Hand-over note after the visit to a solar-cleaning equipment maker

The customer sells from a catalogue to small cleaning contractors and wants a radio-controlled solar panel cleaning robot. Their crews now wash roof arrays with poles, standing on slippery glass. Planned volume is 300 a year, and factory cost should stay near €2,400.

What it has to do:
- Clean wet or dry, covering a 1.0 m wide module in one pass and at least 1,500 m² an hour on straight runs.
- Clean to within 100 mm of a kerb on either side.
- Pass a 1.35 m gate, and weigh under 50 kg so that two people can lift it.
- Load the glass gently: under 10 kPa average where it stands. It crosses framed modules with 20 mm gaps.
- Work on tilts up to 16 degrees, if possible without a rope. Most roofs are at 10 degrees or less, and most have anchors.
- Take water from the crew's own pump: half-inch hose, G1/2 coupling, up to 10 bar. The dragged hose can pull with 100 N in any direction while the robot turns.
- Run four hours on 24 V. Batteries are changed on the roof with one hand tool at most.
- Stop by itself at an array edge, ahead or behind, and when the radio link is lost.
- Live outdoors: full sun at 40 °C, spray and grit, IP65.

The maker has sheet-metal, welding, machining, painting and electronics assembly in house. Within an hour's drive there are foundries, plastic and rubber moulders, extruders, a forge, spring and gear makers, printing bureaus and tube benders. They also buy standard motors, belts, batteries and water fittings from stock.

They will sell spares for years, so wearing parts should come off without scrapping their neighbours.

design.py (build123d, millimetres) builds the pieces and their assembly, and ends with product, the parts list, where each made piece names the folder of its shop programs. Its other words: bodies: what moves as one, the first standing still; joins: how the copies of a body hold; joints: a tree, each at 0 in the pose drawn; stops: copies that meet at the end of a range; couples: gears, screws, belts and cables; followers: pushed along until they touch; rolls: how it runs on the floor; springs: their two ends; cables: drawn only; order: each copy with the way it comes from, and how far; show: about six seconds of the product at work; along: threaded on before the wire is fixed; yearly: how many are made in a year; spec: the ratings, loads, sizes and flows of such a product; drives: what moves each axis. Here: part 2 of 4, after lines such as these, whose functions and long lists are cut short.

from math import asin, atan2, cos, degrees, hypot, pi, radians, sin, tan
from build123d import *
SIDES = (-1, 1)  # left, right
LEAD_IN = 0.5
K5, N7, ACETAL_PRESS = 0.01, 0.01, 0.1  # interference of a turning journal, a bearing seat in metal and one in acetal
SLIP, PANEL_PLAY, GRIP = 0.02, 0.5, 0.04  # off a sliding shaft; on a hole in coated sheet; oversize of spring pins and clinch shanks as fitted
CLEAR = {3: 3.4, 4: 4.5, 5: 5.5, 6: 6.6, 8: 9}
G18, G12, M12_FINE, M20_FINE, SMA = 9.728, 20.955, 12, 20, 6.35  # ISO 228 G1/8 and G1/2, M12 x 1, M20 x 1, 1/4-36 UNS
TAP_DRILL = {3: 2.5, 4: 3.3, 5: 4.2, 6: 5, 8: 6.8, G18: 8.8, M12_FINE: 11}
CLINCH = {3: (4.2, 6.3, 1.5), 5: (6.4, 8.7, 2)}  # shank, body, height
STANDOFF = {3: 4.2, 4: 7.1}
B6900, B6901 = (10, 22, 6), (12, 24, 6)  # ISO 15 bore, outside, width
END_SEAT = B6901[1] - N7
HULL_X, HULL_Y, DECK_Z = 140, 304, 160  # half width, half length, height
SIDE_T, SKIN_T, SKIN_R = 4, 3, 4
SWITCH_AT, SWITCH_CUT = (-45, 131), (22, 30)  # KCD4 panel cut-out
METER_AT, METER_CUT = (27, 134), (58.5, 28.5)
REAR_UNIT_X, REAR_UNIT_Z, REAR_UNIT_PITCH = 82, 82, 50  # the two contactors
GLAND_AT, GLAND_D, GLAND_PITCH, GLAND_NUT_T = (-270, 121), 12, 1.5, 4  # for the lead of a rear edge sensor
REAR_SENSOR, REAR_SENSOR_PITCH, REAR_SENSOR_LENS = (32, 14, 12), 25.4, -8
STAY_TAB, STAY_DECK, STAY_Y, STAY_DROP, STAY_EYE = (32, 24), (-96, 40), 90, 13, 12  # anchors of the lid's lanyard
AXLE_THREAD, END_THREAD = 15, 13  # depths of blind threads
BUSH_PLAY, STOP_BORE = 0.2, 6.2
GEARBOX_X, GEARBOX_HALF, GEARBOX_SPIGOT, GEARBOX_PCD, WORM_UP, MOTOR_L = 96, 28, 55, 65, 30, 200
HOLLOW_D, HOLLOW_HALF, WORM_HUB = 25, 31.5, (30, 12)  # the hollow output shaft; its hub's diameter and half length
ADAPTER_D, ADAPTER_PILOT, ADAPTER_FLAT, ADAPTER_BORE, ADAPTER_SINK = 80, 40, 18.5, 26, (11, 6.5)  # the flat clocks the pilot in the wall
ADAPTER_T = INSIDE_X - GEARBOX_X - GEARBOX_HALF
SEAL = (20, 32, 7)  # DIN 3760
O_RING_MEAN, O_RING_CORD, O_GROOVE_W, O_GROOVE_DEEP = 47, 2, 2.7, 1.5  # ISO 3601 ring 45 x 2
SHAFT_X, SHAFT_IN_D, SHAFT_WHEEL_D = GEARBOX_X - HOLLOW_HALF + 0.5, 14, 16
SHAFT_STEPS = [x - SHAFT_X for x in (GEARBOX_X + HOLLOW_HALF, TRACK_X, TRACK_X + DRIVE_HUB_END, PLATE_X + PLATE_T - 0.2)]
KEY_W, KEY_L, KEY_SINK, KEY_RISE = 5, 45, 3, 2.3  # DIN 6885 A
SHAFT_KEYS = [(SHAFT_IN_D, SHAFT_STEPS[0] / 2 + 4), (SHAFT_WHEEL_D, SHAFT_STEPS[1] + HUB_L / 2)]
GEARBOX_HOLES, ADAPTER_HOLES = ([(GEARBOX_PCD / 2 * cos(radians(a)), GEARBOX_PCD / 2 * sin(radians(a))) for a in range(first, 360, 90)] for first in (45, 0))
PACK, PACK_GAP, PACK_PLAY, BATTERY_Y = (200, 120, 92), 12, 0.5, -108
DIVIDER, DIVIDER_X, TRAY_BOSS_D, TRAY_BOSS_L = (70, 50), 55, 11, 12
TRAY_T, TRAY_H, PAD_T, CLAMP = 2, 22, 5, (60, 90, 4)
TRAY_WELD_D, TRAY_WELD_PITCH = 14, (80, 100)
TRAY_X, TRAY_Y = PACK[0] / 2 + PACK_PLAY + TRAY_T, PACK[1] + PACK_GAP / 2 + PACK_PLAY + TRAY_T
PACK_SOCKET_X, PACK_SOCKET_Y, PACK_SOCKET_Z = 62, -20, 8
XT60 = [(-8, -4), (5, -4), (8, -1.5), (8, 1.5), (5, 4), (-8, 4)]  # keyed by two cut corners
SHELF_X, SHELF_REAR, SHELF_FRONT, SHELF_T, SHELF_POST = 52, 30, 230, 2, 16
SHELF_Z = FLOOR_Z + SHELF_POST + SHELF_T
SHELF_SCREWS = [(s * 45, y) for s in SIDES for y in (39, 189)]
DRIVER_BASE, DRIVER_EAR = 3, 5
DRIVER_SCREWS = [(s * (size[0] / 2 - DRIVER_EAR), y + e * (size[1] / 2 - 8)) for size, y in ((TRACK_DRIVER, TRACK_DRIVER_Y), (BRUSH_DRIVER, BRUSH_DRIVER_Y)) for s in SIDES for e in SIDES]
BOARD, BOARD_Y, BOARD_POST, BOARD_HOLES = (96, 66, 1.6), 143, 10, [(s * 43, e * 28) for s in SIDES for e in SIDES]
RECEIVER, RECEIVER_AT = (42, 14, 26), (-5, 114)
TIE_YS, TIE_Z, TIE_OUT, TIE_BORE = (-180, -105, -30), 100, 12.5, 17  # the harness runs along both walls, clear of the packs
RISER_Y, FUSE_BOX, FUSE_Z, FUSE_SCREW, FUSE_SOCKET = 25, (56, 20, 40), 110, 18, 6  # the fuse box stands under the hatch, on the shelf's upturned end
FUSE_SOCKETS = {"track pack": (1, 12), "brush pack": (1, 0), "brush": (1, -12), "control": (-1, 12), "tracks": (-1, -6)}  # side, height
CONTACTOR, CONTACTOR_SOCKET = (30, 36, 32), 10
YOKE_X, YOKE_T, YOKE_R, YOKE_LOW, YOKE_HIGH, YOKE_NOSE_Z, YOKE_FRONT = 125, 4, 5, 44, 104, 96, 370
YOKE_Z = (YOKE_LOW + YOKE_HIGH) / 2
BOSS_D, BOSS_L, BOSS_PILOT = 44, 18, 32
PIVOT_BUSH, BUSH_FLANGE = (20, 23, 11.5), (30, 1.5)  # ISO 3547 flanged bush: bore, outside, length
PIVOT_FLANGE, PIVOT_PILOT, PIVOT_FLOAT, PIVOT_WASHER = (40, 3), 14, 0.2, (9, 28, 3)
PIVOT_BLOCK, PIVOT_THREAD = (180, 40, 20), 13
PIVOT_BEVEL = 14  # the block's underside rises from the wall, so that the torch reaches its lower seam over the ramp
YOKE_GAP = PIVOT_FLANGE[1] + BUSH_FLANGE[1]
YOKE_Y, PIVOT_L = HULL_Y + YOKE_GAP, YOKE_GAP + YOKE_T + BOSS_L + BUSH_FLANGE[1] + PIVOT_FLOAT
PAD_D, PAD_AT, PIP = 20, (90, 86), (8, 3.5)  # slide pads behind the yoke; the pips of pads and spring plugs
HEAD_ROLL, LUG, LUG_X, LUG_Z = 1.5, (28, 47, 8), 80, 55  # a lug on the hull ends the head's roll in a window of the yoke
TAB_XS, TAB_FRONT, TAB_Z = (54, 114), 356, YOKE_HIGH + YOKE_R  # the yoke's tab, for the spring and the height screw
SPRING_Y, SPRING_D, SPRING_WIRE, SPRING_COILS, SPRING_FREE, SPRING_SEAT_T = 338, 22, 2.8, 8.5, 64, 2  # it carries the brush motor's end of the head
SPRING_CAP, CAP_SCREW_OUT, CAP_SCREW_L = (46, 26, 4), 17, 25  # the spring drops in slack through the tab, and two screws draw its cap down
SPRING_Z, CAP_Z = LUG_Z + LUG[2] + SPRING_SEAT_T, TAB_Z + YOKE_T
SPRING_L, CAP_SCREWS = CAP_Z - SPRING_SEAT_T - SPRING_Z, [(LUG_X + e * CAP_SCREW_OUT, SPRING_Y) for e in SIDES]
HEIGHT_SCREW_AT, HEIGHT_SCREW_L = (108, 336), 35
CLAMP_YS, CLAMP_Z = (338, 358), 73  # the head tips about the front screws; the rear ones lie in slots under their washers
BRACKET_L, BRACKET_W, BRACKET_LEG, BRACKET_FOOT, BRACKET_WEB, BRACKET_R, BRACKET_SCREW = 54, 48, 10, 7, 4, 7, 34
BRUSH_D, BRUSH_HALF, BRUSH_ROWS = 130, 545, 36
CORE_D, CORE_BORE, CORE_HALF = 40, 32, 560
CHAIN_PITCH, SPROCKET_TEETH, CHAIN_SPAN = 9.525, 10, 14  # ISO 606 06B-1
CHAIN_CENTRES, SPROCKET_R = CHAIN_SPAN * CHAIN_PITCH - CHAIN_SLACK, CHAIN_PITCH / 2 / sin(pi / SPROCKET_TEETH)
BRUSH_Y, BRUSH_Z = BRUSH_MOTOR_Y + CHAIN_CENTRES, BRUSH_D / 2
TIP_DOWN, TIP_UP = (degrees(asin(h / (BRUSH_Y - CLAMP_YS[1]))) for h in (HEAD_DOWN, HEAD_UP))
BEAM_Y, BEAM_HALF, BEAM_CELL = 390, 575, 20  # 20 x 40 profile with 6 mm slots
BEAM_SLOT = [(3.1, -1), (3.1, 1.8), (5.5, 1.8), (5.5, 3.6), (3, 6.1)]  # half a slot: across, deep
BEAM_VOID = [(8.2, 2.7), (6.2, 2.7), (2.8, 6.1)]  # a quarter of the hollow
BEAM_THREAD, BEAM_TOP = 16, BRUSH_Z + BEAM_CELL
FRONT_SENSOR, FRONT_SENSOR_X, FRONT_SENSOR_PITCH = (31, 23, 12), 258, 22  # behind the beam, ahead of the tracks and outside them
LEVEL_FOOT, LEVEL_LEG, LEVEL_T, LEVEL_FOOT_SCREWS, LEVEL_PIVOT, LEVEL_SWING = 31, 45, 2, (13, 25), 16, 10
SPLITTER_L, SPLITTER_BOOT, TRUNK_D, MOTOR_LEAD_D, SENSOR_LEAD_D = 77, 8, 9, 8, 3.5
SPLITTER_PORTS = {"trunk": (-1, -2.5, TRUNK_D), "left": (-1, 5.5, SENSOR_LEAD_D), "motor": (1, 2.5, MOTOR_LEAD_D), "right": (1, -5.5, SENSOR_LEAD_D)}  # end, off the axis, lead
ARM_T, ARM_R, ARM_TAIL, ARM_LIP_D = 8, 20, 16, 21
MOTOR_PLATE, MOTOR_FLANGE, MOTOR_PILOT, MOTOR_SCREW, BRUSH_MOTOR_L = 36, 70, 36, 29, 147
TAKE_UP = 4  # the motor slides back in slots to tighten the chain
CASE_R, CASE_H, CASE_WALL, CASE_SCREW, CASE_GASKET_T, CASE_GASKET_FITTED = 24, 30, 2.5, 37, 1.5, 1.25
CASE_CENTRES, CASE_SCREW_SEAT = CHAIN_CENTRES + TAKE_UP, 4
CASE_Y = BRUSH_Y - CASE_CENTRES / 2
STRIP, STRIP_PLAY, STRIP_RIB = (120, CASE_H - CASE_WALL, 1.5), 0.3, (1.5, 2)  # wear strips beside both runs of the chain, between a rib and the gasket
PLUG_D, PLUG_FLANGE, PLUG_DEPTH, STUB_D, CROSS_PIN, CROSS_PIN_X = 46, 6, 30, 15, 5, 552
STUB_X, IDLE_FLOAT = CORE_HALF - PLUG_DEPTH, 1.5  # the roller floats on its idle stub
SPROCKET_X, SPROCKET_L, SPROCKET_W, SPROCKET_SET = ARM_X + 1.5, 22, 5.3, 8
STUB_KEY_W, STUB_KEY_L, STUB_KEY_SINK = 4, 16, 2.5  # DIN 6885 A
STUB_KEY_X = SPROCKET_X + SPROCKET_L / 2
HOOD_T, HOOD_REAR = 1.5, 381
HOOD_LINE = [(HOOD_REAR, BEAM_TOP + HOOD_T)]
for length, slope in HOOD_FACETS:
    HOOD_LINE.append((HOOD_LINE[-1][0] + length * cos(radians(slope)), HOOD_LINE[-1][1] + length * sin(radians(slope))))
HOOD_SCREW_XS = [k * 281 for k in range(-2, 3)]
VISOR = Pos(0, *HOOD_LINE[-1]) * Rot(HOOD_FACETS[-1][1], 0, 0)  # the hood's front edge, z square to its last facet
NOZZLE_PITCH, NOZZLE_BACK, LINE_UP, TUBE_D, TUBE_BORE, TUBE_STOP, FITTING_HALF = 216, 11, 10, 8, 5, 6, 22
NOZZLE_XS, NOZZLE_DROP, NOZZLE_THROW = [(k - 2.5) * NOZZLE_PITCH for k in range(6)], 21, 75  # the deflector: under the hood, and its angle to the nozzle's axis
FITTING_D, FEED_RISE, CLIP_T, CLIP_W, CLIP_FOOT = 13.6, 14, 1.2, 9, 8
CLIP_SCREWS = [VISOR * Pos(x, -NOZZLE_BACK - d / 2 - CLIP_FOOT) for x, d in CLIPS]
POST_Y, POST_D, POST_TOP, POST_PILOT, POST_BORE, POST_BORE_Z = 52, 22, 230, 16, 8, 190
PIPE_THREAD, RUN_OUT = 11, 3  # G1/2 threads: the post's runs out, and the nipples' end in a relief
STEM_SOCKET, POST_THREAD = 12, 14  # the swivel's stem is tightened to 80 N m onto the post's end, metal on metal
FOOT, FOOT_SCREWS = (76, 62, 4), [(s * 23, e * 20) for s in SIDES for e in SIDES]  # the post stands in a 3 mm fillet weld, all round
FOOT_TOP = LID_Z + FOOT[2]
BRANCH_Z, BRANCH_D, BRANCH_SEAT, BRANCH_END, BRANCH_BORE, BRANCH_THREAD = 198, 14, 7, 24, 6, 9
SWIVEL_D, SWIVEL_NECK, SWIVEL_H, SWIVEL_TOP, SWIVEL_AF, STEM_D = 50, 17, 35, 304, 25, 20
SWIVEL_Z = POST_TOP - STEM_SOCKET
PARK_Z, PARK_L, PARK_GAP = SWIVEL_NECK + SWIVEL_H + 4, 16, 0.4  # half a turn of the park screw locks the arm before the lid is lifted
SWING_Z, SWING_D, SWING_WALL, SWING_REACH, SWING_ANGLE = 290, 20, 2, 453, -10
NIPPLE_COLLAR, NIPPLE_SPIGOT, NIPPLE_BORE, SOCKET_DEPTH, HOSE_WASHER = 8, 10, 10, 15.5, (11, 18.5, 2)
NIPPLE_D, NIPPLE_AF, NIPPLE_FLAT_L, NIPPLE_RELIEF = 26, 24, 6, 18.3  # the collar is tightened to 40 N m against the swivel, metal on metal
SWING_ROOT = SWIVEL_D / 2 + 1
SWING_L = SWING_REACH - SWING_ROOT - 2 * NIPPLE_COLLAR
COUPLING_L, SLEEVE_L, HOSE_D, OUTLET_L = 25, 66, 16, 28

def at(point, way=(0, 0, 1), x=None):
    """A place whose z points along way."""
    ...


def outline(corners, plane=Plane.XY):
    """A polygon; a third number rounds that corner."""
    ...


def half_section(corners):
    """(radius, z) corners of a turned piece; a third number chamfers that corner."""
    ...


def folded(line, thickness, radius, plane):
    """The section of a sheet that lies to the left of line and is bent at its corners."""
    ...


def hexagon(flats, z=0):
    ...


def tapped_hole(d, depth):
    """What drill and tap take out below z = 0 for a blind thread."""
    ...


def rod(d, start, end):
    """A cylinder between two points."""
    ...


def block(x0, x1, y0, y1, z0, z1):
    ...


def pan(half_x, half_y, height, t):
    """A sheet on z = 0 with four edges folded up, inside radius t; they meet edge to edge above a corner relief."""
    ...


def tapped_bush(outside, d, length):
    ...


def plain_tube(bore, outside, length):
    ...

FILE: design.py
def make_drive_shaft():
    box, seal, wheel, tip = (SHAFT_IN_D - SLIP) / 2, SEAL[0] / 2, (SHAFT_WHEEL_D - SLIP) / 2, (B6901[0] - SLIP) / 2
    a, b, c, end = SHAFT_STEPS
    with BuildPart() as shaft:
        revolve(half_section([(0, 0), (box, 0, 1), (box, a), (seal, a, 1), (seal, b, LEAD_IN), (wheel, b), (wheel, c, LEAD_IN), (tip, c), (tip, end, LEAD_IN), (0, end)]), Axis.Z)
        for d, z in SHAFT_KEYS:
            with BuildSketch(Plane.YZ.offset(d / 2 - KEY_SINK)):
                with Locations((0, z)):
                    SlotOverall(KEY_L, KEY_W, rotation=90)
            extrude(amount=KEY_W, mode=Mode.SUBTRACT)
        with Locations((0, 0, end)):
            add(tapped_hole(5, END_THREAD), mode=Mode.SUBTRACT)
    return shaft.part


def adapter_blank():
    outside, pilot, spigot, seat, bore, end = ADAPTER_D / 2, ADAPTER_PILOT / 2 - 0.025, GEARBOX_SPIGOT / 2 + 0.025, SEAL[1] / 2, ADAPTER_BORE / 2, ADAPTER_T + SIDE_T
    with BuildPart() as adapter:
        revolve(half_section([(spigot, 0, LEAD_IN), (outside, 0, LEAD_IN), (outside, ADAPTER_T, LEAD_IN), (pilot, ADAPTER_T), (pilot, end, LEAD_IN), (seat, end, LEAD_IN),
                              (seat, end - SEAL[2]), (bore, end - SEAL[2]), (bore, 4), (spigot, 4)]), Axis.Z)
    return adapter.part


def make_motor_adapter():
    with BuildPart() as adapter:
        add(adapter_blank())
        with BuildSketch(Plane.XY.offset(ADAPTER_T)):
            Circle((O_RING_MEAN + O_GROOVE_W) / 2)
            Circle((O_RING_MEAN - O_GROOVE_W) / 2, mode=Mode.SUBTRACT)
        extrude(amount=-O_GROOVE_DEEP, mode=Mode.SUBTRACT)
        add(block(ADAPTER_FLAT, ADAPTER_D, -ADAPTER_D, ADAPTER_D, ADAPTER_T, ADAPTER_T + SIDE_T), mode=Mode.SUBTRACT)
        with Locations(*[(x, y, ADAPTER_T) for x, y in GEARBOX_HOLES]):
            CounterBoreHole(CLEAR[6] / 2, ADAPTER_SINK[0] / 2, ADAPTER_SINK[1])
        with Locations(*ADAPTER_HOLES):
            Hole(6 / 2)  # M6
    return adapter.part


# ---------------------------------------------------------------- batteries and electrics

def make_battery_tray():
    with BuildPart() as tray:
        add(pan(TRAY_X, TRAY_Y, TRAY_H, TRAY_T))
        Hole(TRAY_BOSS_D / 2 + 0.1)
        with GridLocations(*TRAY_WELD_PITCH, 2, 2):  # for plug welds, inside the pads' windows
            Hole(TRAY_WELD_D / 2)
    return tray.part


def make_tray_boss():
    return tapped_bush(TRAY_BOSS_D, 6, TRAY_BOSS_L)


def make_battery_pad():
    with BuildPart() as pad:
        with BuildSketch():
            RectangleRounded(PACK[0] - 6, PACK[1] - 6, 5)
            RectangleRounded(PACK[0] - 56, PACK[1] - 56, 5, mode=Mode.SUBTRACT)
        extrude(amount=PAD_T)
    return pad.part


def make_battery_divider():
    with BuildPart() as divider:
        with BuildSketch():
            RectangleRounded(*DIVIDER, 5)
        extrude(amount=PACK_GAP)
    return divider.part


def make_battery_clamp():
    with BuildPart() as clamp:
        with BuildSketch():
            RectangleRounded(*CLAMP[:2], 10)
            Circle(CLEAR[6] / 2, mode=Mode.SUBTRACT)
        extrude(amount=CLAMP[2])
    return clamp.part


def make_electrics_shelf():
    with BuildPart() as shelf:
        with BuildSketch():
            with Locations((0, (SHELF_FRONT + SHELF_REAR) / 2)):
                RectangleRounded(2 * SHELF_X, SHELF_FRONT - SHELF_REAR, 5)
            for places, d in ((SHELF_SCREWS, CLEAR[4]), (DRIVER_SCREWS, CLINCH[3][0]), ([(x, BOARD_Y + y) for x, y in BOARD_HOLES], STANDOFF[3])):
                with Locations(*places):
                    Circle(d / 2, mode=Mode.SUBTRACT)
        extrude(amount=SHELF_T)
        middle = FUSE_Z - SHELF_Z + SHELF_T
        extrude(folded([(RISER_Y, middle + 10), (RISER_Y, 0), (SHELF_REAR + 1, 0)], SHELF_T, SHELF_T, Plane.YZ), FUSE_BOX[0] / 2, both=True)
        for s in SIDES:
            add(rod(CLEAR[4], (s * FUSE_SCREW, RISER_Y, middle), (s * FUSE_SCREW, RISER_Y + SHELF_T, middle)), mode=Mode.SUBTRACT)
    return shelf.part


def make_control_board():
    with BuildPart() as board:
        with BuildSketch():
            Rectangle(*BOARD[:2])
            with Locations(*BOARD_HOLES):
                Circle(3.2 / 2, mode=Mode.SUBTRACT)
        extrude(amount=BOARD[2])
    return board.part


# ---------------------------------------------------------------- head

def make_yoke():
    """Origin on the web's rear face, at the pivot."""
    reach, half, roll = YOKE_FRONT - YOKE_Y, (YOKE_HIGH - YOKE_LOW) / 2, radians(HEAD_ROLL)
    hinge_at, arm = (CLAMP_YS[1] - YOKE_Y, CLAMP_Z - YOKE_Z), CLAMP_YS[1] - CLAMP_YS[0]
    end_play = degrees((CLEAR[6] - 6) / 2 / arm)
    low, high = ((z - YOKE_Z) * cos(roll) + e * (LUG_X + LUG[0] / 2) * sin(roll) for z, e in ((LUG_Z, -1), (LUG_Z + LUG[2], 1)))
    tab_top = CAP_Z - YOKE_Z
    with BuildPart() as yoke:
        extrude(folded([(-YOKE_X, reach), (-YOKE_X, 0), (YOKE_X, 0), (YOKE_X, reach)], YOKE_T, YOKE_R, Plane.XY), half, both=True)
        extrude(outline([(-1, -half), (reach, -half, 6), (reach, YOKE_NOSE_Z - YOKE_Z, 6), (YOKE_R + YOKE_T + 3, half), (-1, half)], Plane.YZ), YOKE_X, both=True, mode=Mode.INTERSECT)
        with BuildSketch(Plane.YZ):
            with BuildLine() as swing:
                CenterArc(hinge_at, arm, 180 - TIP_DOWN + end_play, TIP_DOWN + TIP_UP - 2 * end_play)
            SlotArc(swing.edge(), CLEAR[6])
            with Locations(hinge_at):
                Circle((6 + BUSH_PLAY) / 2)
        extrude(amount=YOKE_X, both=True, mode=Mode.SUBTRACT)
        with BuildSketch(Plane.XZ):
            Circle(BOSS_PILOT / 2 + 0.15)
            with Locations(*[(s * PAD_AT[0], PAD_AT[1] - YOKE_Z) for s in SIDES]):
                Circle((PIP[0] + BUSH_PLAY) / 2)
            with Locations((LUG_X, (low + high) / 2)):
                RectangleRounded(LUG[0] + 5, high - low, 1)
        extrude(amount=-YOKE_T, mode=Mode.SUBTRACT)
        extrude(folded([(TAB_FRONT - YOKE_Y, tab_top), (0, tab_top), (0, half - YOKE_T)], YOKE_T, YOKE_R, Plane.YZ.offset(TAB_XS[0])), TAB_XS[1] - TAB_XS[0], dir=(1, 0, 0))
        for (x, y), d in (((LUG_X, SPRING_Y), SPRING_D + 1), (HEIGHT_SCREW_AT, 6), *[(place, 5) for place in CAP_SCREWS]):  # spring, M6, M5
            add(rod(d, (x, y - YOKE_Y, tab_top), (x, y - YOKE_Y, tab_top - YOKE_T)), mode=Mode.SUBTRACT)
    return yoke.part


def make_yoke_boss():
    """The hub on which the head rolls to follow the glass; z = 0 lies on the web's front face."""
    pilot, bore = BOSS_PILOT / 2, PIVOT_BUSH[1] / 2
    with BuildPart() as boss:
        revolve(half_section([(bore, -YOKE_T, LEAD_IN), (pilot, -YOKE_T, LEAD_IN), (pilot, 0), (BOSS_D / 2, 0, LEAD_IN), (BOSS_D / 2, BOSS_L, 2), (bore, BOSS_L, LEAD_IN)]), Axis.Z)
    return boss.part


def make_pivot_pin():
    """z = 0 lies on the hull's front wall."""
    bore, pilot, flange, journal, deep = CLEAR[8] / 2, PIVOT_PILOT / 2, PIVOT_FLANGE[0] / 2, PIVOT_BUSH[0] / 2 - 0.03, SKIN_T - 0.5
    with BuildPart() as part:
        revolve(half_section([(bore, -deep), (pilot, -deep, LEAD_IN), (pilot, 0), (flange, 0), (flange, PIVOT_FLANGE[1], 0.3), (journal, PIVOT_FLANGE[1]), (journal, PIVOT_L, 1), (bore, PIVOT_L)]), Axis.Z)
    return part.part


def pivot_block_corners():
    _, high, thick = PIVOT_BLOCK
    return [(0, -high / 2), (0, high / 2), (-thick, high / 2), (-thick, PIVOT_BEVEL - high / 2)]


def make_pivot_block():
    """Along z; x = 0 lies on the inside of the front wall."""
    with BuildPart() as bar:
        extrude(outline(pivot_block_corners()), PIVOT_BLOCK[0] / 2, both=True)
        with Locations(at((0, 0, 0), (1, 0, 0))):
            add(tapped_hole(8, PIVOT_THREAD), mode=Mode.SUBTRACT)
    return bar.part


def make_roll_stop():
    with BuildPart() as lug:
        with BuildSketch():
            add(outline([(-LUG[0] / 2, 0), (LUG[0] / 2, 0), (LUG[0] / 2, LUG[1], 8), (-LUG[0] / 2, LUG[1], 8)]))
            with Locations((0, SPRING_Y - HULL_Y)):
                Circle((PIP[0] + BUSH_PLAY) / 2, mode=Mode.SUBTRACT)
        extrude(amount=LUG[2])
    return lug.part


def pipped(corners):
    """A turned button on z = 0, with a pip below."""
    with BuildPart() as part:
        revolve(half_section([(0, -PIP[1]), (PIP[0] / 2, -PIP[1], LEAD_IN), (PIP[0] / 2, 0), *corners, (0, corners[-1][1])]), Axis.Z)
    return part.part


def make_yoke_pad():
    return pipped([(PAD_D / 2, 0), (PAD_D / 2, YOKE_GAP - PIVOT_FLOAT, LEAD_IN)])


def make_spring_plug():
    spigot = SPRING_D / 2 - SPRING_WIRE - 0.3
    return pipped([(SPRING_D / 2, 0), (SPRING_D / 2, SPRING_SEAT_T), (spigot, SPRING_SEAT_T), (spigot, SPRING_SEAT_T + 4, 1)])


def make_spring_cap():
    with BuildPart() as cap:
        with BuildSketch():
            RectangleRounded(*SPRING_CAP[:2], 8)
            Circle((PIP[0] + BUSH_PLAY) / 2, mode=Mode.SUBTRACT)
            with GridLocations(2 * CAP_SCREW_OUT, 0, 2, 1):
                Circle(CLEAR[5] / 2, mode=Mode.SUBTRACT)
        extrude(amount=SPRING_CAP[2])
    return cap.part


def make_balance_spring():
    return plain_tube(SPRING_D - 2 * SPRING_WIRE, SPRING_D, SPRING_L)


BRACKET_OUTLINE = [(0, 0), (-BRACKET_W, 0), (-BRACKET_W, -BRACKET_FOOT), (-BRACKET_LEG, -BRACKET_L), (0, -BRACKET_L)]


def make_right_bracket():
    """Origin where the beam's rear face meets the yoke's cheek, at the brush's height."""
    with BuildPart() as bracket:
        extrude(outline(BRACKET_OUTLINE), BEAM_CELL, both=True)
        pocket = [(-BRACKET_LEG, -BRACKET_FOOT, BRACKET_R), (-2 * BRACKET_W, -BRACKET_FOOT), (-BRACKET_LEG, -2 * BRACKET_L)]
        extrude(outline(pocket, Plane.XY.offset(BEAM_CELL - BRACKET_WEB)), 2 * BEAM_CELL, dir=(0, 0, -1), mode=Mode.SUBTRACT)
        for y in CLAMP_YS:  # M6
            y -= BEAM_Y - BEAM_CELL / 2
            add(rod(6, (0, y, CLAMP_Z - BRUSH_Z), (-BRACKET_LEG - 1, y, CLAMP_Z - BRUSH_Z)), mode=Mode.SUBTRACT)
        for e in SIDES:
            add(rod(CLEAR[5], (-BRACKET_SCREW, 0, e * BEAM_CELL / 2), (-BRACKET_SCREW, -BRACKET_FOOT - 1, e * BEAM_CELL / 2)), mode=Mode.SUBTRACT)
    return bracket.part


def make_left_bracket():
    with BuildPart() as bracket:
        add(make_right_bracket())
        mirror(about=Plane.YZ, mode=Mode.REPLACE)
    return bracket.part


def make_sensor_bracket():
    """Origin where the sensor's side of its leg meets the beam; turned over, it serves on the left."""
    swing = LEVEL_SWING - degrees((CLEAR[3] - 3) / 2 / FRONT_SENSOR_PITCH)
    with BuildPart() as bracket:
        extrude(folded([(0, -LEVEL_LEG), (0, 0), (-LEVEL_FOOT, 0)], LEVEL_T, LEVEL_T, Plane.XY), BEAM_CELL / 2, both=True)
        fillet(bracket.edges().filter_by(Axis.X).group_by(Axis.Y)[0] + bracket.edges().filter_by(Axis.Y).group_by(Axis.X)[0], 3)
        with BuildSketch(Plane.YZ):
            with BuildLine() as arc:
                CenterArc((-LEVEL_PIVOT, 0), FRONT_SENSOR_PITCH, 180 - swing, 2 * swing)
            SlotArc(arc.edge(), CLEAR[3])
            with Locations((-LEVEL_PIVOT, 0)):
                Circle((3 + BUSH_PLAY) / 2)
        extrude(amount=-LEVEL_T, mode=Mode.SUBTRACT)
        for x in LEVEL_FOOT_SCREWS:
            add(rod(CLEAR[3], (-x, 0, 0), (-x, -LEVEL_T, 0)), mode=Mode.SUBTRACT)
    return bracket.part


def beam_section():
    half = BEAM_CELL / 2
    slot = outline([(u, -deep) for u, deep in BEAM_SLOT] + [(-u, -deep) for u, deep in BEAM_SLOT[::-1]])
    quarter = [(u, v) for u, v in BEAM_VOID] + [(-u, v) for u, v in BEAM_VOID[::-1]]
    with BuildSketch() as section:
        RectangleRounded(BEAM_CELL, 2 * BEAM_CELL, 1.5)
        with Locations(*[Location((s * half, e * half), -90 * s) for s in SIDES for e in SIDES], Location((0, BEAM_CELL), 0), Location((0, -BEAM_CELL), 180)):
            add(slot, mode=Mode.SUBTRACT)
        add(outline(quarter + [(-u, -v) for u, v in quarter]), mode=Mode.SUBTRACT)
        with Locations((0, half), (0, -half)):
            Circle(TAP_DRILL[5] / 2, mode=Mode.SUBTRACT)
    return section.sketch


def make_beam():
    """Along z."""
    with BuildPart() as beam:
        extrude(beam_section(), BEAM_HALF, both=True)
        for s in SIDES:
            for e in SIDES:  # M5
                add(rod(5, (0, e * BEAM_CELL / 2, s * BEAM_HALF), (0, e * BEAM_CELL / 2, s * (BEAM_HALF - BEAM_THREAD))), mode=Mode.SUBTRACT)
    return beam.part


def arm(shape):
    """An end arm: origin on the brush's axis at the inner face, x forward."""
    with BuildPart() as part:
        extrude(shape, ARM_T, dir=(0, 0, 1))
        revolve(half_section([(0, 0), (END_SEAT / 2 + LEAD_IN, 0), (END_SEAT / 2, LEAD_IN), (END_SEAT / 2, B6901[2]), (ARM_LIP_D / 2, B6901[2]), (ARM_LIP_D / 2, ARM_T), (0, ARM_T)]), Axis.Z, mode=Mode.SUBTRACT)
        with Locations(*[(BEAM_Y - BRUSH_Y, e * BEAM_CELL / 2) for e in SIDES]):
            Hole(CLEAR[5] / 2)
    return part.part


def make_left_arm():
    tail = BEAM_Y - ARM_TAIL - BRUSH_Y
    with BuildSketch() as shape:
        add(outline([(tail, -ARM_R, 4), (0, -ARM_R), (0, ARM_R), (tail, ARM_R, 4)]))
        Circle(ARM_R)
    return arm(shape.sketch)


MOTOR_HOLES = [(s * MOTOR_SCREW, e * MOTOR_SCREW) for s in SIDES for e in SIDES]


def make_right_arm():
    motor = -CHAIN_CENTRES
    upper = [(0, CASE_R), (motor + MOTOR_PLATE + 22, CASE_R, 10), (motor + MOTOR_PLATE + 2, MOTOR_PLATE, 10), (motor - TAKE_UP - MOTOR_PLATE, MOTOR_PLATE, 4)]
    with BuildSketch() as shape:
        add(outline(upper + [(u, -v, *r) for u, v, *r in upper[::-1]]))
        Circle(CASE_R)
        with Locations((motor - TAKE_UP / 2, 0)):
            SlotCenterToCenter(TAKE_UP, MOTOR_PILOT + PANEL_PLAY, mode=Mode.SUBTRACT)
            with Locations(*MOTOR_HOLES):
                SlotCenterToCenter(TAKE_UP, CLEAR[5], mode=Mode.SUBTRACT)
    with BuildPart() as part:
        add(arm(shape.sketch))
        with Locations(*[(CASE_Y - BRUSH_Y + e * CASE_SCREW, 0) for e in SIDES]):
            Hole(4 / 2)  # M4
    return part.part


def make_chain_case():
    wall, (thick, high), slot = CASE_R - CASE_WALL, STRIP_RIB, STRIP[2] + STRIP_PLAY
    with BuildPart() as case:
        with BuildSketch():
            SlotCenterToCenter(CASE_CENTRES, 2 * CASE_R)
        extrude(amount=CASE_H)
        fillet(case.edges().group_by(Axis.Z)[-1], 3)
        with BuildSketch():
            SlotCenterToCenter(CASE_CENTRES, 2 * wall)
            with GridLocations(2 * CASE_SCREW, 0, 2, 1):
                Circle(6.5, mode=Mode.SUBTRACT)
        extrude(amount=CASE_H - CASE_WALL, mode=Mode.SUBTRACT)
        with BuildSketch(Plane.XY.offset(CASE_H - CASE_WALL)):  # ribs round the wear strips
            with GridLocations(0, 2 * wall - slot - thick, 1, 2):
                Rectangle(STRIP[0] + STRIP_PLAY + 2 * thick, slot + thick)
            with GridLocations(0, 2 * wall, 1, 2):
                Rectangle(STRIP[0] + STRIP_PLAY, 2 * slot, mode=Mode.SUBTRACT)
        extrude(amount=-high)
        with Locations(*[(e * CASE_SCREW, 0, CASE_H) for e in SIDES]):
            CounterBoreHole(CLEAR[4] / 2, 4, CASE_H - CASE_SCREW_SEAT)
    return case.part


def make_wear_strip():
    with BuildPart() as strip:
        with BuildSketch():
            RectangleRounded(*STRIP[:2], 1)
        extrude(amount=STRIP[2])
    return strip.part


def make_case_gasket():
    with BuildPart() as gasket:
        with BuildSketch():
            SlotCenterToCenter(CASE_CENTRES, 2 * CASE_R)
            SlotCenterToCenter(CASE_CENTRES, 2 * (CASE_R - 4), mode=Mode.SUBTRACT)
            with GridLocations(2 * CASE_SCREW, 0, 2, 1):
                Rectangle(13, 2 * CASE_R - 2)
                Circle(CLEAR[4] / 2, mode=Mode.SUBTRACT)
        extrude(amount=CASE_GASKET_T)
    return gasket.part

def cross_hole(d):
    return rod(d, (-PLUG_D, 0, CROSS_PIN_X - STUB_X), (PLUG_D, 0, CROSS_PIN_X - STUB_X))


def make_brush_plug():
    bore, spigot, end = STUB_D / 2, CORE_BORE / 2 - 0.025, PLUG_DEPTH + PLUG_FLANGE
    with BuildPart() as plug:
        revolve(half_section([(bore, 0, LEAD_IN), (spigot, 0, 1), (spigot, PLUG_DEPTH), (PLUG_D / 2, PLUG_DEPTH, LEAD_IN), (PLUG_D / 2, end, 1), (bore, end, LEAD_IN)]), Axis.Z)
        add(cross_hole(CROSS_PIN), mode=Mode.SUBTRACT)
    return plug.part


def stub(end_x, hole):
    body, journal, shoulder, end = STUB_D / 2 - 0.02, (B6901[0] + K5) / 2, BEAM_HALF - STUB_X, end_x - STUB_X
    with BuildPart() as part:
        revolve(half_section([(0, 0), (body, 0, LEAD_IN), (body, shoulder, 0.3), (journal, shoulder), (journal, end, LEAD_IN), (0, end)]), Axis.Z)
        add(cross_hole(hole), mode=Mode.SUBTRACT)
    return part.part


IDLE_STUB_END = BEAM_HALF + B6901[2] - 0.2


def make_idle_stub():
    with BuildPart() as part:
        add(stub(IDLE_STUB_END, CROSS_PIN + IDLE_FLOAT))
        with Locations((0, 0, IDLE_STUB_END - STUB_X)):
            add(tapped_hole(5, END_THREAD), mode=Mode.SUBTRACT)
    return part.part


def make_drive_stub():
    with BuildPart() as part:
        add(stub(SPROCKET_X + SPROCKET_L, CROSS_PIN))
        with BuildSketch(Plane.YZ.offset(B6901[0] / 2 - STUB_KEY_SINK)):
            with Locations((0, STUB_KEY_X - STUB_X)):
                SlotOverall(STUB_KEY_L, STUB_KEY_W, rotation=90)
        extrude(amount=STUB_KEY_W, mode=Mode.SUBTRACT)
    return part.part


def make_hood():
    """Drawn where it lies on the head."""
    with BuildPart() as hood:
        extrude(folded(HOOD_LINE[::-1], HOOD_T, HOOD_T, Plane.YZ), BEAM_HALF, both=True)
        for places, d in (([Pos(x, BEAM_Y, BEAM_TOP) for x in HOOD_SCREW_XS], CLEAR[5]), ([VISOR * Pos(x, -NOZZLE_BACK) for x in NOZZLE_XS], round(G18 + PANEL_PLAY, 1)), (CLIP_SCREWS, CLEAR[4])):
            with Locations(*places):
                Cylinder(d / 2, 4 * HOOD_T, mode=Mode.SUBTRACT)
    return hood.part


def spray_tube(centres):
    with BuildPart() as tube:
        with BuildSketch():
            Circle(TUBE_D / 2)
            Circle(TUBE_BORE / 2, mode=Mode.SUBTRACT)
        extrude(amount=centres / 2 - TUBE_STOP, both=True)
    return tube.part


def make_long_tube():
    return spray_tube(NOZZLE_PITCH)


def make_short_tube():
    return spray_tube(NOZZLE_PITCH / 2)


# ---------------------------------------------------------------- water swivel

def make_post_foot():
    with BuildPart() as foot:
        with BuildSketch():
            RectangleRounded(*FOOT[:2], 2)
            Circle(POST_PILOT / 2 + 0.1, mode=Mode.SUBTRACT)
            with Locations(*FOOT_SCREWS):
                Circle(CLEAR[5] / 2, mode=Mode.SUBTRACT)
        extrude(amount=FOOT[2])
    return foot.part


def make_post():
    """Origin on top of its foot; the branch points along x."""
    top, floor, branch, pilot = POST_TOP - FOOT_TOP, POST_BORE_Z - FOOT_TOP, BRANCH_Z - FOOT_TOP, FOOT[2] - 0.5
    with BuildPart() as post:
        revolve(half_section([(0, -pilot), (POST_PILOT / 2, -pilot, LEAD_IN), (POST_PILOT / 2, 0), (POST_D / 2, 0), (POST_D / 2, top - POST_THREAD - RUN_OUT - 1), (G12 / 2, top - POST_THREAD - RUN_OUT),
                              (G12 / 2, top, 1.2), (POST_BORE / 2, top), (POST_BORE / 2, floor), (0, floor)]), Axis.Z)
        add(rod(BRANCH_D + 0.1, (BRANCH_SEAT, 0, branch), (POST_D, 0, branch)), mode=Mode.SUBTRACT)
        add(rod(BRANCH_BORE, (0, 0, branch), (POST_D, 0, branch)), mode=Mode.SUBTRACT)
    return post.part


def make_post_branch():
    end, core = BRANCH_END - BRANCH_SEAT, TAP_DRILL[G18] / 2
    with BuildPart() as branch:
        revolve(half_section([(core, 0), (BRANCH_D / 2, 0, LEAD_IN), (BRANCH_D / 2, end, 0.3), (G18 / 2, end), (G18 / 2, end - BRANCH_THREAD), (core, end - BRANCH_THREAD)]), Axis.Z)
    return branch.part


def make_swing_arm():
    return plain_tube(SWING_D - 2 * SWING_WALL, SWING_D, SWING_L)


def nipple_blank():
    bore, spigot, collar, end = NIPPLE_BORE / 2, SWING_D / 2 - SWING_WALL - 0.15, NIPPLE_D / 2, NIPPLE_COLLAR + RUN_OUT + PIPE_THREAD
    with BuildPart() as nipple:
        revolve(half_section([(bore, -NIPPLE_SPIGOT), (spigot, -NIPPLE_SPIGOT, LEAD_IN), (spigot, 0), (collar, 0, LEAD_IN), (collar, NIPPLE_COLLAR), (G12 / 2, NIPPLE_COLLAR), (G12 / 2, end, 1.2), (bore, end)]), Axis.Z)
    return nipple.part


def make_swing_nipple():
    """Welded into the arm, whose end lies on z = 0; the collar's face takes the arm's bending off the G1/2 thread."""
    with BuildPart() as nipple:
        add(nipple_blank())
        with BuildSketch(Plane.XY.offset(NIPPLE_COLLAR)):  # relief, so that the collar seats
            Circle(NIPPLE_D / 2)
            Circle(NIPPLE_RELIEF / 2, mode=Mode.SUBTRACT)
        extrude(amount=RUN_OUT, mode=Mode.SUBTRACT)
        with BuildSketch():  # spanner flats
            with GridLocations(2 * NIPPLE_AF, 0, 2, 1):
                Rectangle(NIPPLE_AF, NIPPLE_D)
        extrude(amount=NIPPLE_FLAT_L, mode=Mode.SUBTRACT)
    return nipple.part


# ---------------------------------------------------------------- bought units

def make_gearmotor():
    """Worm gearmotor, size 030: output along x, the motor rearward above it."""
    with BuildPart() as unit:
        extrude(outline([(-40, -40, 8), (40, -40, 8), (40, 57, 8), (-40, 57, 8)], Plane.YZ), GEARBOX_HALF - 3, both=True)
        add(rod(75, (-GEARBOX_HALF, 0, 0), (GEARBOX_HALF, 0, 0)))
        add(rod(GEARBOX_SPIGOT, (-GEARBOX_HALF - 2.5, 0, 0), (GEARBOX_HALF + 2.5, 0, 0)))
        for d, near, far in ((44, 43, -47), (76, -47, -57), (63, -57, -160), (60, -160, -MOTOR_L)):
            add(rod(d, (0, near, WORM_UP), (0, far, WORM_UP)))
        add(block(-14, 14, -MOTOR_L + 6, -MOTOR_L + 36, WORM_UP + 20, WORM_UP + 42))  # lead box
        add(rod(HOLLOW_D + 0.1, (-HOLLOW_HALF, 0, 0), (HOLLOW_HALF, 0, 0)), mode=Mode.SUBTRACT)
        add(rod(WORM_HUB[0] + 0.1, (-WORM_HUB[1] - 0.02, 0, 0), (WORM_HUB[1] + 0.02, 0, 0)), mode=Mode.SUBTRACT)
        for s in SIDES:
            for y, z in GEARBOX_HOLES:
                add(rod(6, (s * GEARBOX_HALF, y, z), (s * (GEARBOX_HALF - 11), y, z)), mode=Mode.SUBTRACT)
    return unit.part


def make_gearmotor_output():
    """The gearbox's own bearings locate it by the worm wheel's hub; the drive shaft floats in it."""
    with BuildPart() as hollow:
        Cylinder(HOLLOW_D / 2, 2 * HOLLOW_HALF)
        Cylinder(WORM_HUB[0] / 2, 2 * WORM_HUB[1])
        Hole(SHAFT_IN_D / 2)
        add(block(0, SHAFT_IN_D / 2 + KEY_RISE, -KEY_W / 2, KEY_W / 2, -HOLLOW_HALF, HOLLOW_HALF), mode=Mode.SUBTRACT)
    return hollow.part


def make_shaft_seal():
    bore, outside, wide = SEAL[0] / 2, SEAL[1] / 2 + 0.1, SEAL[2]
    with BuildPart() as seal:
        revolve(half_section([(outside, 0, 0.4), (outside, wide), (outside - 1.5, wide), (outside - 1.5, 1.5), (bore + 2, 1.5), (bore + 2, wide - 1), (bore + 0.8, wide - 1), (bore, wide - 2), (bore, wide - 3), (bore + 0.8, 0)]), Axis.Z)
    return seal.part


def make_brush_motor():
    """Front face on z = 0."""
    with BuildPart() as unit:
        for size, corner, near, far in ((MOTOR_FLANGE, 3, 0, 8), (60, 4, 44, 52), (60, 7, 52, 60), (58, 9, 60, BRUSH_MOTOR_L - 12), (60, 7, BRUSH_MOTOR_L - 12, BRUSH_MOTOR_L)):
            with BuildSketch(Plane.XY.offset(-far)) as section:
                Rectangle(size, size)
                chamfer(section.vertices(), corner)
            extrude(amount=far - near)
        add(rod(58, (0, 0, -8), (0, 0, -44)))
        with BuildSketch(Plane.XY.offset(-44)):  # heads of the tie screws
            with GridLocations(48, 48, 2, 2):
                Circle(3.5)
                add(hexagon(3), mode=Mode.SUBTRACT)
        extrude(amount=4)
        add(rod(6, (-30, 0, -48), (-28.5, 0, -48)), mode=Mode.SUBTRACT)  # plug over the pinion's clamp screw
        add(rod(MOTOR_PILOT - 0.1, (0, 0, 0), (0, 0, 3)))
        add(rod(14, (12, 14, -BRUSH_MOTOR_L), (12, 14, -BRUSH_MOTOR_L - 10)))  # lead gland
        add(rod(B6901[0] + 0.1, (0, 0, -20), (0, 0, 3)), mode=Mode.SUBTRACT)
        for x, y in MOTOR_HOLES:
            add(rod(5, (x, y, 0), (x, y, -8)), mode=Mode.SUBTRACT)
    return unit.part


def make_brush_motor_shaft():
    with BuildPart() as shaft:
        revolve(half_section([(0, -20), (B6901[0] / 2, -20), (B6901[0] / 2, SPROCKET_X + SPROCKET_L - BEAM_HALF, LEAD_IN), (0, SPROCKET_X + SPROCKET_L - BEAM_HALF)]), Axis.Z)
        with Locations(at((B6901[0] / 2 - STUB_KEY_SINK, 0, STUB_KEY_X - BEAM_HALF), (1, 0, 0), (0, 0, 1))):
            add(key(STUB_KEY_W, STUB_KEY_L))
    return shaft.part


def make_sprocket():
    with BuildPart() as sprocket:
        with BuildSketch(Plane.XY.offset(SPROCKET_L - SPROCKET_W)):
            Circle(17)
            with PolarLocations(SPROCKET_R, SPROCKET_TEETH, start_angle=90):
                Circle(3.25, mode=Mode.SUBTRACT)
                Polygon((-1.1, -3.05), (4, -4.9), (4, 4.9), (-1.1, 3.05), align=None, mode=Mode.SUBTRACT)
        extrude(amount=SPROCKET_W)
        add(rod(20, (0, 0, 0), (0, 0, SPROCKET_L)))
        Hole(B6901[0] / 2)
        add(block(0, B6901[0] / 2 + 1.8, -STUB_KEY_W / 2, STUB_KEY_W / 2, 0, SPROCKET_L), mode=Mode.SUBTRACT)
        add(rod(4, (0, 0, SPROCKET_SET), (0, 11, SPROCKET_SET)), mode=Mode.SUBTRACT)
    return sprocket.part


def make_chain():
    wrap = [(-CHAIN_CENTRES / 2 - SPROCKET_R * sin(2 * pi * k / SPROCKET_TEETH), SPROCKET_R * cos(2 * pi * k / SPROCKET_TEETH)) for k in range(SPROCKET_TEETH // 2)]
    half = wrap + [(-CHAIN_CENTRES / 2 + k * CHAIN_PITCH, -SPROCKET_R) for k in range(CHAIN_SPAN)]
    pins = half + [(-x, -y) for x, y in half]
    links = [Location(((a[0] + b[0]) / 2, (a[1] + b[1]) / 2), degrees(atan2(b[1] - a[1], b[0] - a[0]))) for a, b in zip(pins, pins[1:] + pins[:1])]
    with BuildPart() as chain:
        for d, reach in ((6.35, 2.9), (3.3, 6.2)):
            with BuildSketch():
                with Locations(*pins):
                    Circle(d / 2)
            extrude(amount=reach, both=True)
        for first, z, t, high in ((0, 2.9, 1.3, 8.2), (1, 4.2, 1, 7.8)):
            with BuildSketch(Plane.XY.offset(z), Plane.XY.offset(-z - t)):
                with Locations(*links[first::2]):
                    SlotCenterToCenter(CHAIN_PITCH, high)
            extrude(amount=t)
    return chain.part


def make_brush_roller():
    """Rows of nylon bristles tufted into the PVC sleeve of an aluminium tube, along z."""
    tip = BRUSH_D / 2 - 0.1
    with BuildPart() as roller:
        with BuildSketch():
            Circle(CORE_D / 2)
            with PolarLocations(0, BRUSH_ROWS):
                Polygon((CORE_D / 2 - 1, -1), (tip, -3.6), (tip, 3.6), (CORE_D / 2 - 1, 1), align=None)
        extrude(amount=BRUSH_HALF, both=True)
        Cylinder(CORE_D / 2, 2 * CORE_HALF)
        Hole(CORE_BORE / 2)
        for s in SIDES:
            add(rod(CROSS_PIN, (-CORE_D, 0, s * CROSS_PIN_X), (CORE_D, 0, s * CROSS_PIN_X)), mode=Mode.SUBTRACT)
    return roller.part


def push_in_port():
    """One mouth of a push-in fitting for 8 mm tube, along z from the fitting's middle."""
    r, end = FITTING_D / 2, FITTING_HALF
    with BuildPart() as port:
        revolve(half_section([(0, 0), (5.5, 0), (5.5, 6), (r, 8), (r, end - 3.5), (5, end - 3.5), (5, end - 2), (r, end - 2), (r, end, LEAD_IN), (0, end)]), Axis.Z)
    return port.part


def push_in_fitting(mouths, stem):
    """Mouths along the given ways; the stem, G1/8 male, points down with its shoulder LINE_UP below the origin."""
    with BuildPart() as fitting:
        Box(12, 12, 12)
        with Locations(*[at((0, 0, 0), way) for way in mouths]):
            add(push_in_port())
        if stem:
            extrude(hexagon(12, -LINE_UP), 3)
            add(rod(G18, (0, 0, -LINE_UP - 8), (0, 0, -5)))
            add(rod(4.5, (0, 0, -LINE_UP - 8), (0, 0, 1)), mode=Mode.SUBTRACT)
        for way in map(Vector, mouths):
            add(rod(TUBE_D, way * TUBE_STOP, way * FITTING_HALF), mode=Mode.SUBTRACT)
            add(rod(TUBE_BORE + way.X * 0.2 + way.Y * 0.4, way * -3, way * TUBE_STOP), mode=Mode.SUBTRACT)
    return fitting.part


def make_nozzle():
    """A body, a cap nut, and the tip that it clamps at any turn; the deflector throws the spray along y, onto the glass ahead of the brush."""
    r, face = 4.5, -NOZZLE_DROP
    with BuildPart() as nozzle:
        extrude(hexagon(13), -8)
        extrude(hexagon(15, -9), -7)
        revolve(half_section([(0, -8), (6, -8), (6, -16), (r, -16), (r, face - 4, 1), (0, face - 4)]), Axis.Z)
        revolve(half_section([(0, 0), (G18 / 2, 0), (G18 / 2, -8), (2, -8), (2, -16), (0.6, -17), (0.6, face + 1), (0, face + 1)]), Axis.Z, mode=Mode.SUBTRACT)
        extrude(outline([(-1, face + 2), (-1, face), (r + 1, face - (r + 2) / tan(radians(NOZZLE_THROW))), (r + 1, face + 2)], Plane.YZ), r + 1, both=True, mode=Mode.SUBTRACT)
    return nozzle.part


def saddle_clip(d):
    """Origin on the hood, under the spray line."""
    r = d / 2
    with BuildPart() as clip:
        with BuildSketch(Plane.YZ):
            with Locations((0, LINE_UP)):
                Circle(r + CLIP_T)
                Circle(r, mode=Mode.SUBTRACT)
                Rectangle(4 * r, 2 * r, align=(Align.CENTER, Align.MAX), mode=Mode.SUBTRACT)
                with Locations((r, 0)):
                    Rectangle(CLIP_T, r, align=(Align.MIN, Align.MAX))
            add(folded([(-r - CLIP_FOOT - 6, 0), (-r, 0), (-r, LINE_UP)], CLIP_T, CLIP_T, Plane.XY))
        extrude(amount=CLIP_W / 2, both=True)
        with Locations((0, -r - CLIP_FOOT)):
            Hole(CLEAR[4] / 2)
    return clip.part


def make_outlet_fitting():
    with BuildPart() as fitting:
        revolve(half_section([(0, -7), (G18 / 2, -7, LEAD_IN), (G18 / 2, 0), (6.8, 0), (6.8, OUTLET_L - 4), (5, OUTLET_L - 4), (5, OUTLET_L - 2), (7, OUTLET_L - 2), (7, OUTLET_L, LEAD_IN), (0, OUTLET_L)]), Axis.Z)
        extrude(hexagon(15, 2), 12)
        Hole(TUBE_BORE / 2)
        add(rod(TUBE_D, (0, 0, OUTLET_L - 16), (0, 0, OUTLET_L)), mode=Mode.SUBTRACT)
    return fitting.part


def make_swivel_stem():
    """G1/2 female on z = 0."""
    with BuildPart() as stem:
        extrude(hexagon(SWIVEL_AF), SWIVEL_NECK - 1)
        add(rod(STEM_D, (0, 0, 0), (0, 0, PARK_Z + 4)))
        Hole(5)
        add(rod(G12, (0, 0, 0), (0, 0, STEM_SOCKET)), mode=Mode.SUBTRACT)
    return stem.part


def make_swivel_body():
    """Origin under its stem; the G1/2 inlet points along x."""
    shoulder, inlet, top, r = SWIVEL_NECK + SWIVEL_H, SWING_Z - SWIVEL_Z, SWIVEL_TOP - SWIVEL_Z, SWIVEL_D / 2
    with BuildPart() as body:
        revolve(half_section([(0, SWIVEL_NECK), (r, SWIVEL_NECK, 1.5), (r, shoulder), (14, shoulder), (14, top, 0.8), (0, top)]), Axis.Z)
        with BuildSketch(Plane.XY.offset(shoulder)):
            Circle(r)
            Rectangle(SWING_ROOT, 22, align=(Align.MIN, Align.CENTER), mode=Mode.INTERSECT)
        extrude(amount=inlet - shoulder)
        add(rod(26, (0, 0, inlet), (SWING_ROOT, 0, inlet)))
        add(rod(STEM_D + 0.04, (0, 0, 0), (0, 0, PARK_Z + 4)), mode=Mode.SUBTRACT)
        add(rod(10, (0, 0, 0), (0, 0, inlet + 6)), mode=Mode.SUBTRACT)
        add(rod(9, (0, 0, inlet), (SWING_ROOT, 0, inlet)), mode=Mode.SUBTRACT)
        add(rod(G12, (SWING_ROOT - SOCKET_DEPTH, 0, inlet), (SWING_ROOT, 0, inlet)), mode=Mode.SUBTRACT)
        add(rod(5, (0, 0, PARK_Z), (SWING_ROOT, 0, PARK_Z)), mode=Mode.SUBTRACT)  # M5 for the park screw, below the seal
    return body.part


def make_hose_coupling():
    """G1/2 female on z = 0; the hose, 16 across, is crimped on under the sleeve."""
    with BuildPart() as coupling:
        extrude(hexagon(SWIVEL_AF), 17)
        revolve(half_section([(0, 17), (11, 17), (11, 20, 1), (9.5, 20), (9.5, COUPLING_L), (HOSE_D / 2, COUPLING_L), (HOSE_D / 2, COUPLING_L + 25, 1), (0, COUPLING_L + 25)]), Axis.Z)
        Hole(5)
        add(rod(G12, (0, 0, 0), (0, 0, SOCKET_DEPTH)), mode=Mode.SUBTRACT)
    return coupling.part


def make_hose_sleeve():
    with BuildPart() as sleeve:
        revolve(half_section([(HOSE_D / 2, 0), (11, 0, 1), (11, 34), (9.8, 36), (9.8, SLEEVE_L, 0.6), (HOSE_D / 2, SLEEVE_L)]), Axis.Z)
        for z in range(38, SLEEVE_L - 3, 5):
            revolve(half_section([(9.5, z), (10.6, z + 0.5), (10.6, z + 2.5), (9.5, z + 3)]), Axis.Z)
    return sleeve.part


def make_star_knob():
    with BuildPart() as knob:
        with BuildSketch(Plane.XY.offset(6)) as star:
            Circle(13)
            with PolarLocations(14, 7):
                Circle(3.8, mode=Mode.SUBTRACT)
            fillet(star.vertices(), 1.5)
        extrude(amount=7)
        revolve(half_section([(0, -16), (2.5, -16, 0.5), (2.5, 0), (6, 0), (7, 6), (7, 14, 0.8), (0, 14)]), Axis.Z)
    return knob.part


def snap_in_body(cut, depth):
    """The body of a panel unit behind z = 0, with a sprung barb at each end of its x."""
    half, wide = cut[0] / 2 - 0.1, cut[1] / 2 - 0.1
    with BuildPart() as body:
        add(block(-half, half, -wide, wide, -depth, 0))
        for s in SIDES:
            extrude(outline([(s * (half - 0.2), -SKIN_T), (s * (half + 0.6), -SKIN_T), (s * (half - 0.2), -SKIN_T - 5)], Plane.XZ), 4, both=True)
            extrude(outline([(s * (half - 1), -1), (s * (half - 2.5), -1), (s * (half - 2.5), -depth + 2), (s * (half - 1), -depth + 2)], Plane.XZ), wide, both=True, mode=Mode.SUBTRACT)
    return body.part


def make_switch_case():
    with BuildPart() as case:
        with BuildSketch():
            RectangleRounded(29, 38, 2)
        extrude(amount=4)
        add(snap_in_body(SWITCH_CUT, 20))
        with Locations((0, 0, -24.5)):
            with GridLocations(10, 12, 2, 2):
                Box(6.3, 0.8, 9)
        add(block(-9.5, 9.5, -13, 13, 1, 4), mode=Mode.SUBTRACT)
    return case.part


def make_switch_rocker():
    with BuildPart() as rocker:
        extrude(outline([(-12.8, 1), (12.8, 1), (12.8, 5), (0, 6, 20), (-12.8, 10)], Plane.YZ), 9.4, both=True)
    return rocker.part


def make_meter():
    with BuildPart() as meter:
        with BuildSketch():
            RectangleRounded(61, 33.5, 1.5)
        extrude(amount=2.5)
        add(snap_in_body(METER_CUT, 14))
        add(block(-22, 22, -7, 8, 1.5, 2.5), mode=Mode.SUBTRACT)
        add(block(-5, 5, -3, 3, -19, -14))
    return meter.part


def make_contactor():
    """On the rear wall: z into the hull, two M5 inserts in its base, and keyed sockets on top."""
    width, height, depth = CONTACTOR
    with BuildPart() as unit:
        with BuildSketch():
            SlotCenterToCenter(REAR_UNIT_PITCH, 14)
        extrude(amount=9)
        with BuildSketch():
            RectangleRounded(width, height, 3)
        extrude(amount=depth)
        for e in SIDES:
            add(rod(5, (e * REAR_UNIT_PITCH / 2, 0, 0), (e * REAR_UNIT_PITCH / 2, 0, 9)), mode=Mode.SUBTRACT)
        extrude(outline([(-12, 18), (12, 18), (12, 27), (9, 30), (-12, 30)], Plane.XZ.offset(-height / 2)), CONTACTOR_SOCKET, dir=(0, 1, 0))  # load
        add(block(-5, 5, height / 2, height / 2 + CONTACTOR_SOCKET, 7, 13))  # coil
    return unit.part


def make_fuse_holder():
    """Its back, with two M4 inserts, lies on y = 0; the ISO 8820-3 blade fuses stand under the cover on top, and each lead has a keyed socket."""
    half, deep, high = FUSE_BOX[0] / 2, FUSE_BOX[1], FUSE_BOX[2] / 2
    with BuildPart() as unit:
        add(block(-half, half, 0, deep, -high, high))
        add(block(2 - half, half - 2, 2, deep - 2, high, high + 8))  # cover
        for side, z in FUSE_SOCKETS.values():
            extrude(outline([(deep / 2 + u, z + v) for u, v in XT60], Plane.YZ.offset(side * half)), FUSE_SOCKET, dir=(side, 0, 0))
        extrude(outline([(FUSE_SCREW + v, u) for u, v in XT60], Plane.XZ.offset(-deep)), FUSE_SOCKET, dir=(0, 1, 0))  # returns of brush driver and board
        extrude(outline([(u, deep / 2 + v) for u, v in XT60], Plane.XY.offset(-high)), FUSE_SOCKET, dir=(0, 0, -1))  # return of the track driver
        for s in SIDES:
            add(rod(4, (s * FUSE_SCREW, 0, 0), (s * FUSE_SCREW, 8, 0)), mode=Mode.SUBTRACT)
    return unit.part


def make_battery():
    """The strap spans its centre of mass, so that it hangs level."""
    with BuildPart() as pack:
        Box(*PACK, align=(Align.CENTER, Align.CENTER, Align.MIN))
        fillet(pack.edges(), 4)
        strap = [(-50, PACK[2]), (-38, PACK[2]), (-28, PACK[2] + 12), (28, PACK[2] + 12), (38, PACK[2]), (50, PACK[2])]
        extrude(folded(strap, 1.5, 2, Plane.XZ), 10, both=True)
        add(block(PACK_SOCKET_X - 11, PACK_SOCKET_X + 11, PACK_SOCKET_Y - 14, PACK_SOCKET_Y + 10, PACK[2], PACK[2] + 2 * PACK_SOCKET_Z - 1))
        mouth = Plane(at((PACK_SOCKET_X, PACK_SOCKET_Y, PACK[2] + PACK_SOCKET_Z), (0, 1, 0)))
        extrude(outline([(0.995 * u, 0.995 * v) for u, v in XT60], mouth), 26, dir=(0, 1, 0), mode=Mode.SUBTRACT)
    return pack.part


def make_battery_plug():
    with BuildPart() as plug:
        extrude(outline(XT60), 26)
    return plug.part


def motor_driver(size):
    half_x, half_y, high = size[0] / 2, size[1] / 2, size[2]
    with BuildPart() as unit:
        add(block(-half_x, half_x, -half_y, half_y, 0, DRIVER_BASE))
        add(block(-half_x + 2 * DRIVER_EAR, half_x - 2 * DRIVER_EAR, -half_y + 12, half_y - 8, DRIVER_BASE, high))
        add(block(-half_x + 2 * DRIVER_EAR, half_x - 2 * DRIVER_EAR, -half_y, -half_y + 12, DRIVER_BASE, 16))  # screw terminals
        add(block(-7, 7, half_y - 8, half_y - 2, DRIVER_BASE, 16))  # signal socket
        with Locations((0, 2, high)):
            with GridLocations(6, 0, int(size[0] - 26) // 6, 1):
                Box(3, size[1], 12, mode=Mode.SUBTRACT)
        with GridLocations(size[0] - 2 * DRIVER_EAR, size[1] - 16, 2, 2):
            Hole(CLEAR[3] / 2)
    return unit.part


def make_receiver():
    with BuildPart() as unit:
        Box(*RECEIVER, align=(Align.CENTER, Align.MAX, Align.CENTER))
        fillet(unit.edges().filter_by(Axis.Y), 2)
    return unit.part


def make_edge_sensor():
    """Its screws stand on the x axis; it looks along -y, and its lead leaves along x."""
    long, high, thick = REAR_SENSOR
    with BuildPart() as sensor:
        with BuildSketch():
            RectangleRounded(long, high, 1.5)
            with GridLocations(REAR_SENSOR_PITCH, 0, 2, 1):
                Circle(CLEAR[3] / 2, mode=Mode.SUBTRACT)
        extrude(amount=thick / 2, both=True)
        add(rod(8, (REAR_SENSOR_LENS, -high / 2, 0), (REAR_SENSOR_LENS, 0.5 - high / 2, 0)), mode=Mode.SUBTRACT)  # lens
    return sensor.part


def make_front_sensor():
    """Its screws stand on the x axis; it looks along -y."""
    long, high, thick = FRONT_SENSOR
    with BuildPart() as sensor:
        with BuildSketch():
            with Locations((0, (high - BEAM_CELL) / 2)):
                RectangleRounded(long, high, 2)
            with GridLocations(FRONT_SENSOR_PITCH, 0, 2, 1):
                Circle(CLEAR[3] / 2, mode=Mode.SUBTRACT)
        extrude(amount=thick / 2, both=True)
        add(rod(9, (0, -BEAM_CELL / 2, 0), (0, 0.5 - BEAM_CELL / 2, 0)), mode=Mode.SUBTRACT)  # transducer
    return sensor.part


def make_splitter():
    """Along z; each lead is moulded into a boot of its own."""
    with BuildPart() as splitter:
        Cylinder(TIE_BORE / 2, SPLITTER_L)
        for end, across, d in SPLITTER_PORTS.values():
            add(rod(d + 1.5, (across, 0, 0), (across, 0, end * (SPLITTER_L / 2 + SPLITTER_BOOT))))
    return splitter.part


def make_gland():
    """Its hexagon, with a sealing ring under it, lies on z = 0."""
    r, bore = GLAND_D / 2, SENSOR_LEAD_D / 2
    with BuildPart() as gland:
        extrude(hexagon(15), 3.5)
        revolve(half_section([(0, -8), (r, -8, 0.6), (r, 5.5), (8.4, 5.5), (8.4, 16), (7.9, 18), (r, 22), (0, 22)]), Axis.Z)
        Hole(bore)
    return gland.part


def make_breather():
    """Its head, with an O-ring under it, lies on z = 0."""
    with BuildPart() as vent:
        extrude(hexagon(16), -5)
        revolve(half_section([(0, 0), (M12_FINE / 2, 0), (M12_FINE / 2, 5, 0.6), (0, 5)]), Axis.Z)
        add(rod(7, (0, 0, -2), (0, 0, 5)), mode=Mode.SUBTRACT)  # a membrane closes it
    return vent.part


def make_pivot_bush():
    """Its flange lies on z = 0."""
    bore, outside, flange, deep = PIVOT_BUSH[0] / 2 + 0.02, PIVOT_BUSH[1] / 2 + 0.04, BUSH_FLANGE[0] / 2, PIVOT_BUSH[2] - BUSH_FLANGE[1]
    with BuildPart() as part:
        revolve(half_section([(bore, -deep), (outside, -deep, LEAD_IN), (outside, 0), (flange, 0), (flange, BUSH_FLANGE[1]), (bore, BUSH_FLANGE[1])]), Axis.Z)
    return part.part


def make_cable_tie():
    """A self-adhesive mount on z = 0, its tie closed about x."""
    with BuildPart() as tie:
        add(block(-10, 10, -10, 10, 0, TIE_OUT - TIE_BORE / 2 - 0.5))
        add(rod(TIE_BORE + 2.4, (-2.4, 0, TIE_OUT), (2.4, 0, TIE_OUT)))
        add(rod(TIE_BORE, (-2.4, 0, TIE_OUT), (2.4, 0, TIE_OUT)), mode=Mode.SUBTRACT)
    return tie.part


def make_stay_eye():
    """The crimped eye of the lanyard, which leaves along x."""
    with BuildPart() as eye:
        Cylinder(5, 1, align=(Align.CENTER, Align.CENTER, Align.MIN))
        add(block(0, STAY_EYE, -1.5, 1.5, 0, 1))
        add(rod(4, (6, 0, 2.1), (STAY_EYE, 0, 2.1)))
        Hole(2.65)
    return eye.part


def make_socket():
    """Rear-mounted M20 socket; z = 0 on the inside of the wall."""
    with BuildPart() as socket:
        revolve(half_section([(0, -10), (7, -10), (7, -2), (11.5, -2), (11.5, 0), (M20_FINE / 2, 0), (M20_FINE / 2, 17, 0.5), (8, 17), (8, 6), (0, 6)]), Axis.Z)
        add(block(-1, 1, 7, 8.5, 6, 17))  # key
    return socket.part


def make_plug():
    with BuildPart() as plug:
        revolve(half_section([(0, 6), (7.95, 6), (7.95, 17), (M20_FINE / 2, 17), (M20_FINE / 2, 11), (12, 11, 0.6), (12, 22, 0.6), (9.5, 22), (9.5, 36), (10.5, 36), (10.5, 44, 1), (7, 44), (6, 52), (0, 52)]), Axis.Z)
        add(block(-1.1, 1.1, 6.9, 8.5, 6, 17), mode=Mode.SUBTRACT)
    return plug.part


def make_dust_cap():
    """Its ring lies on z = 0, and its strap holds the cap above the plug."""
    with BuildPart() as cap:
        add(rod(25, (0, 0, 0), (0, 0, 1.5)))
        extrude(folded([(11, 0), (33, 0), (33, 26)], 1.5, 7, Plane.YZ), 3.5, both=True)
        add(rod(22, (0, 25, 22), (0, 25, 36)))
        add(rod(18, (0, 25, 25), (0, 25, 36)), mode=Mode.SUBTRACT)
        Hole(M20_FINE / 2 + 0.1, 2)
    return cap.part


def make_aerial_socket():
    with BuildPart() as socket:
        extrude(hexagon(8), -2)
        revolve(half_section([(0, -9), (2, -9), (2, 0), (SMA / 2, 0), (SMA / 2, 11), (0, 11)]), Axis.Z)
    return socket.part
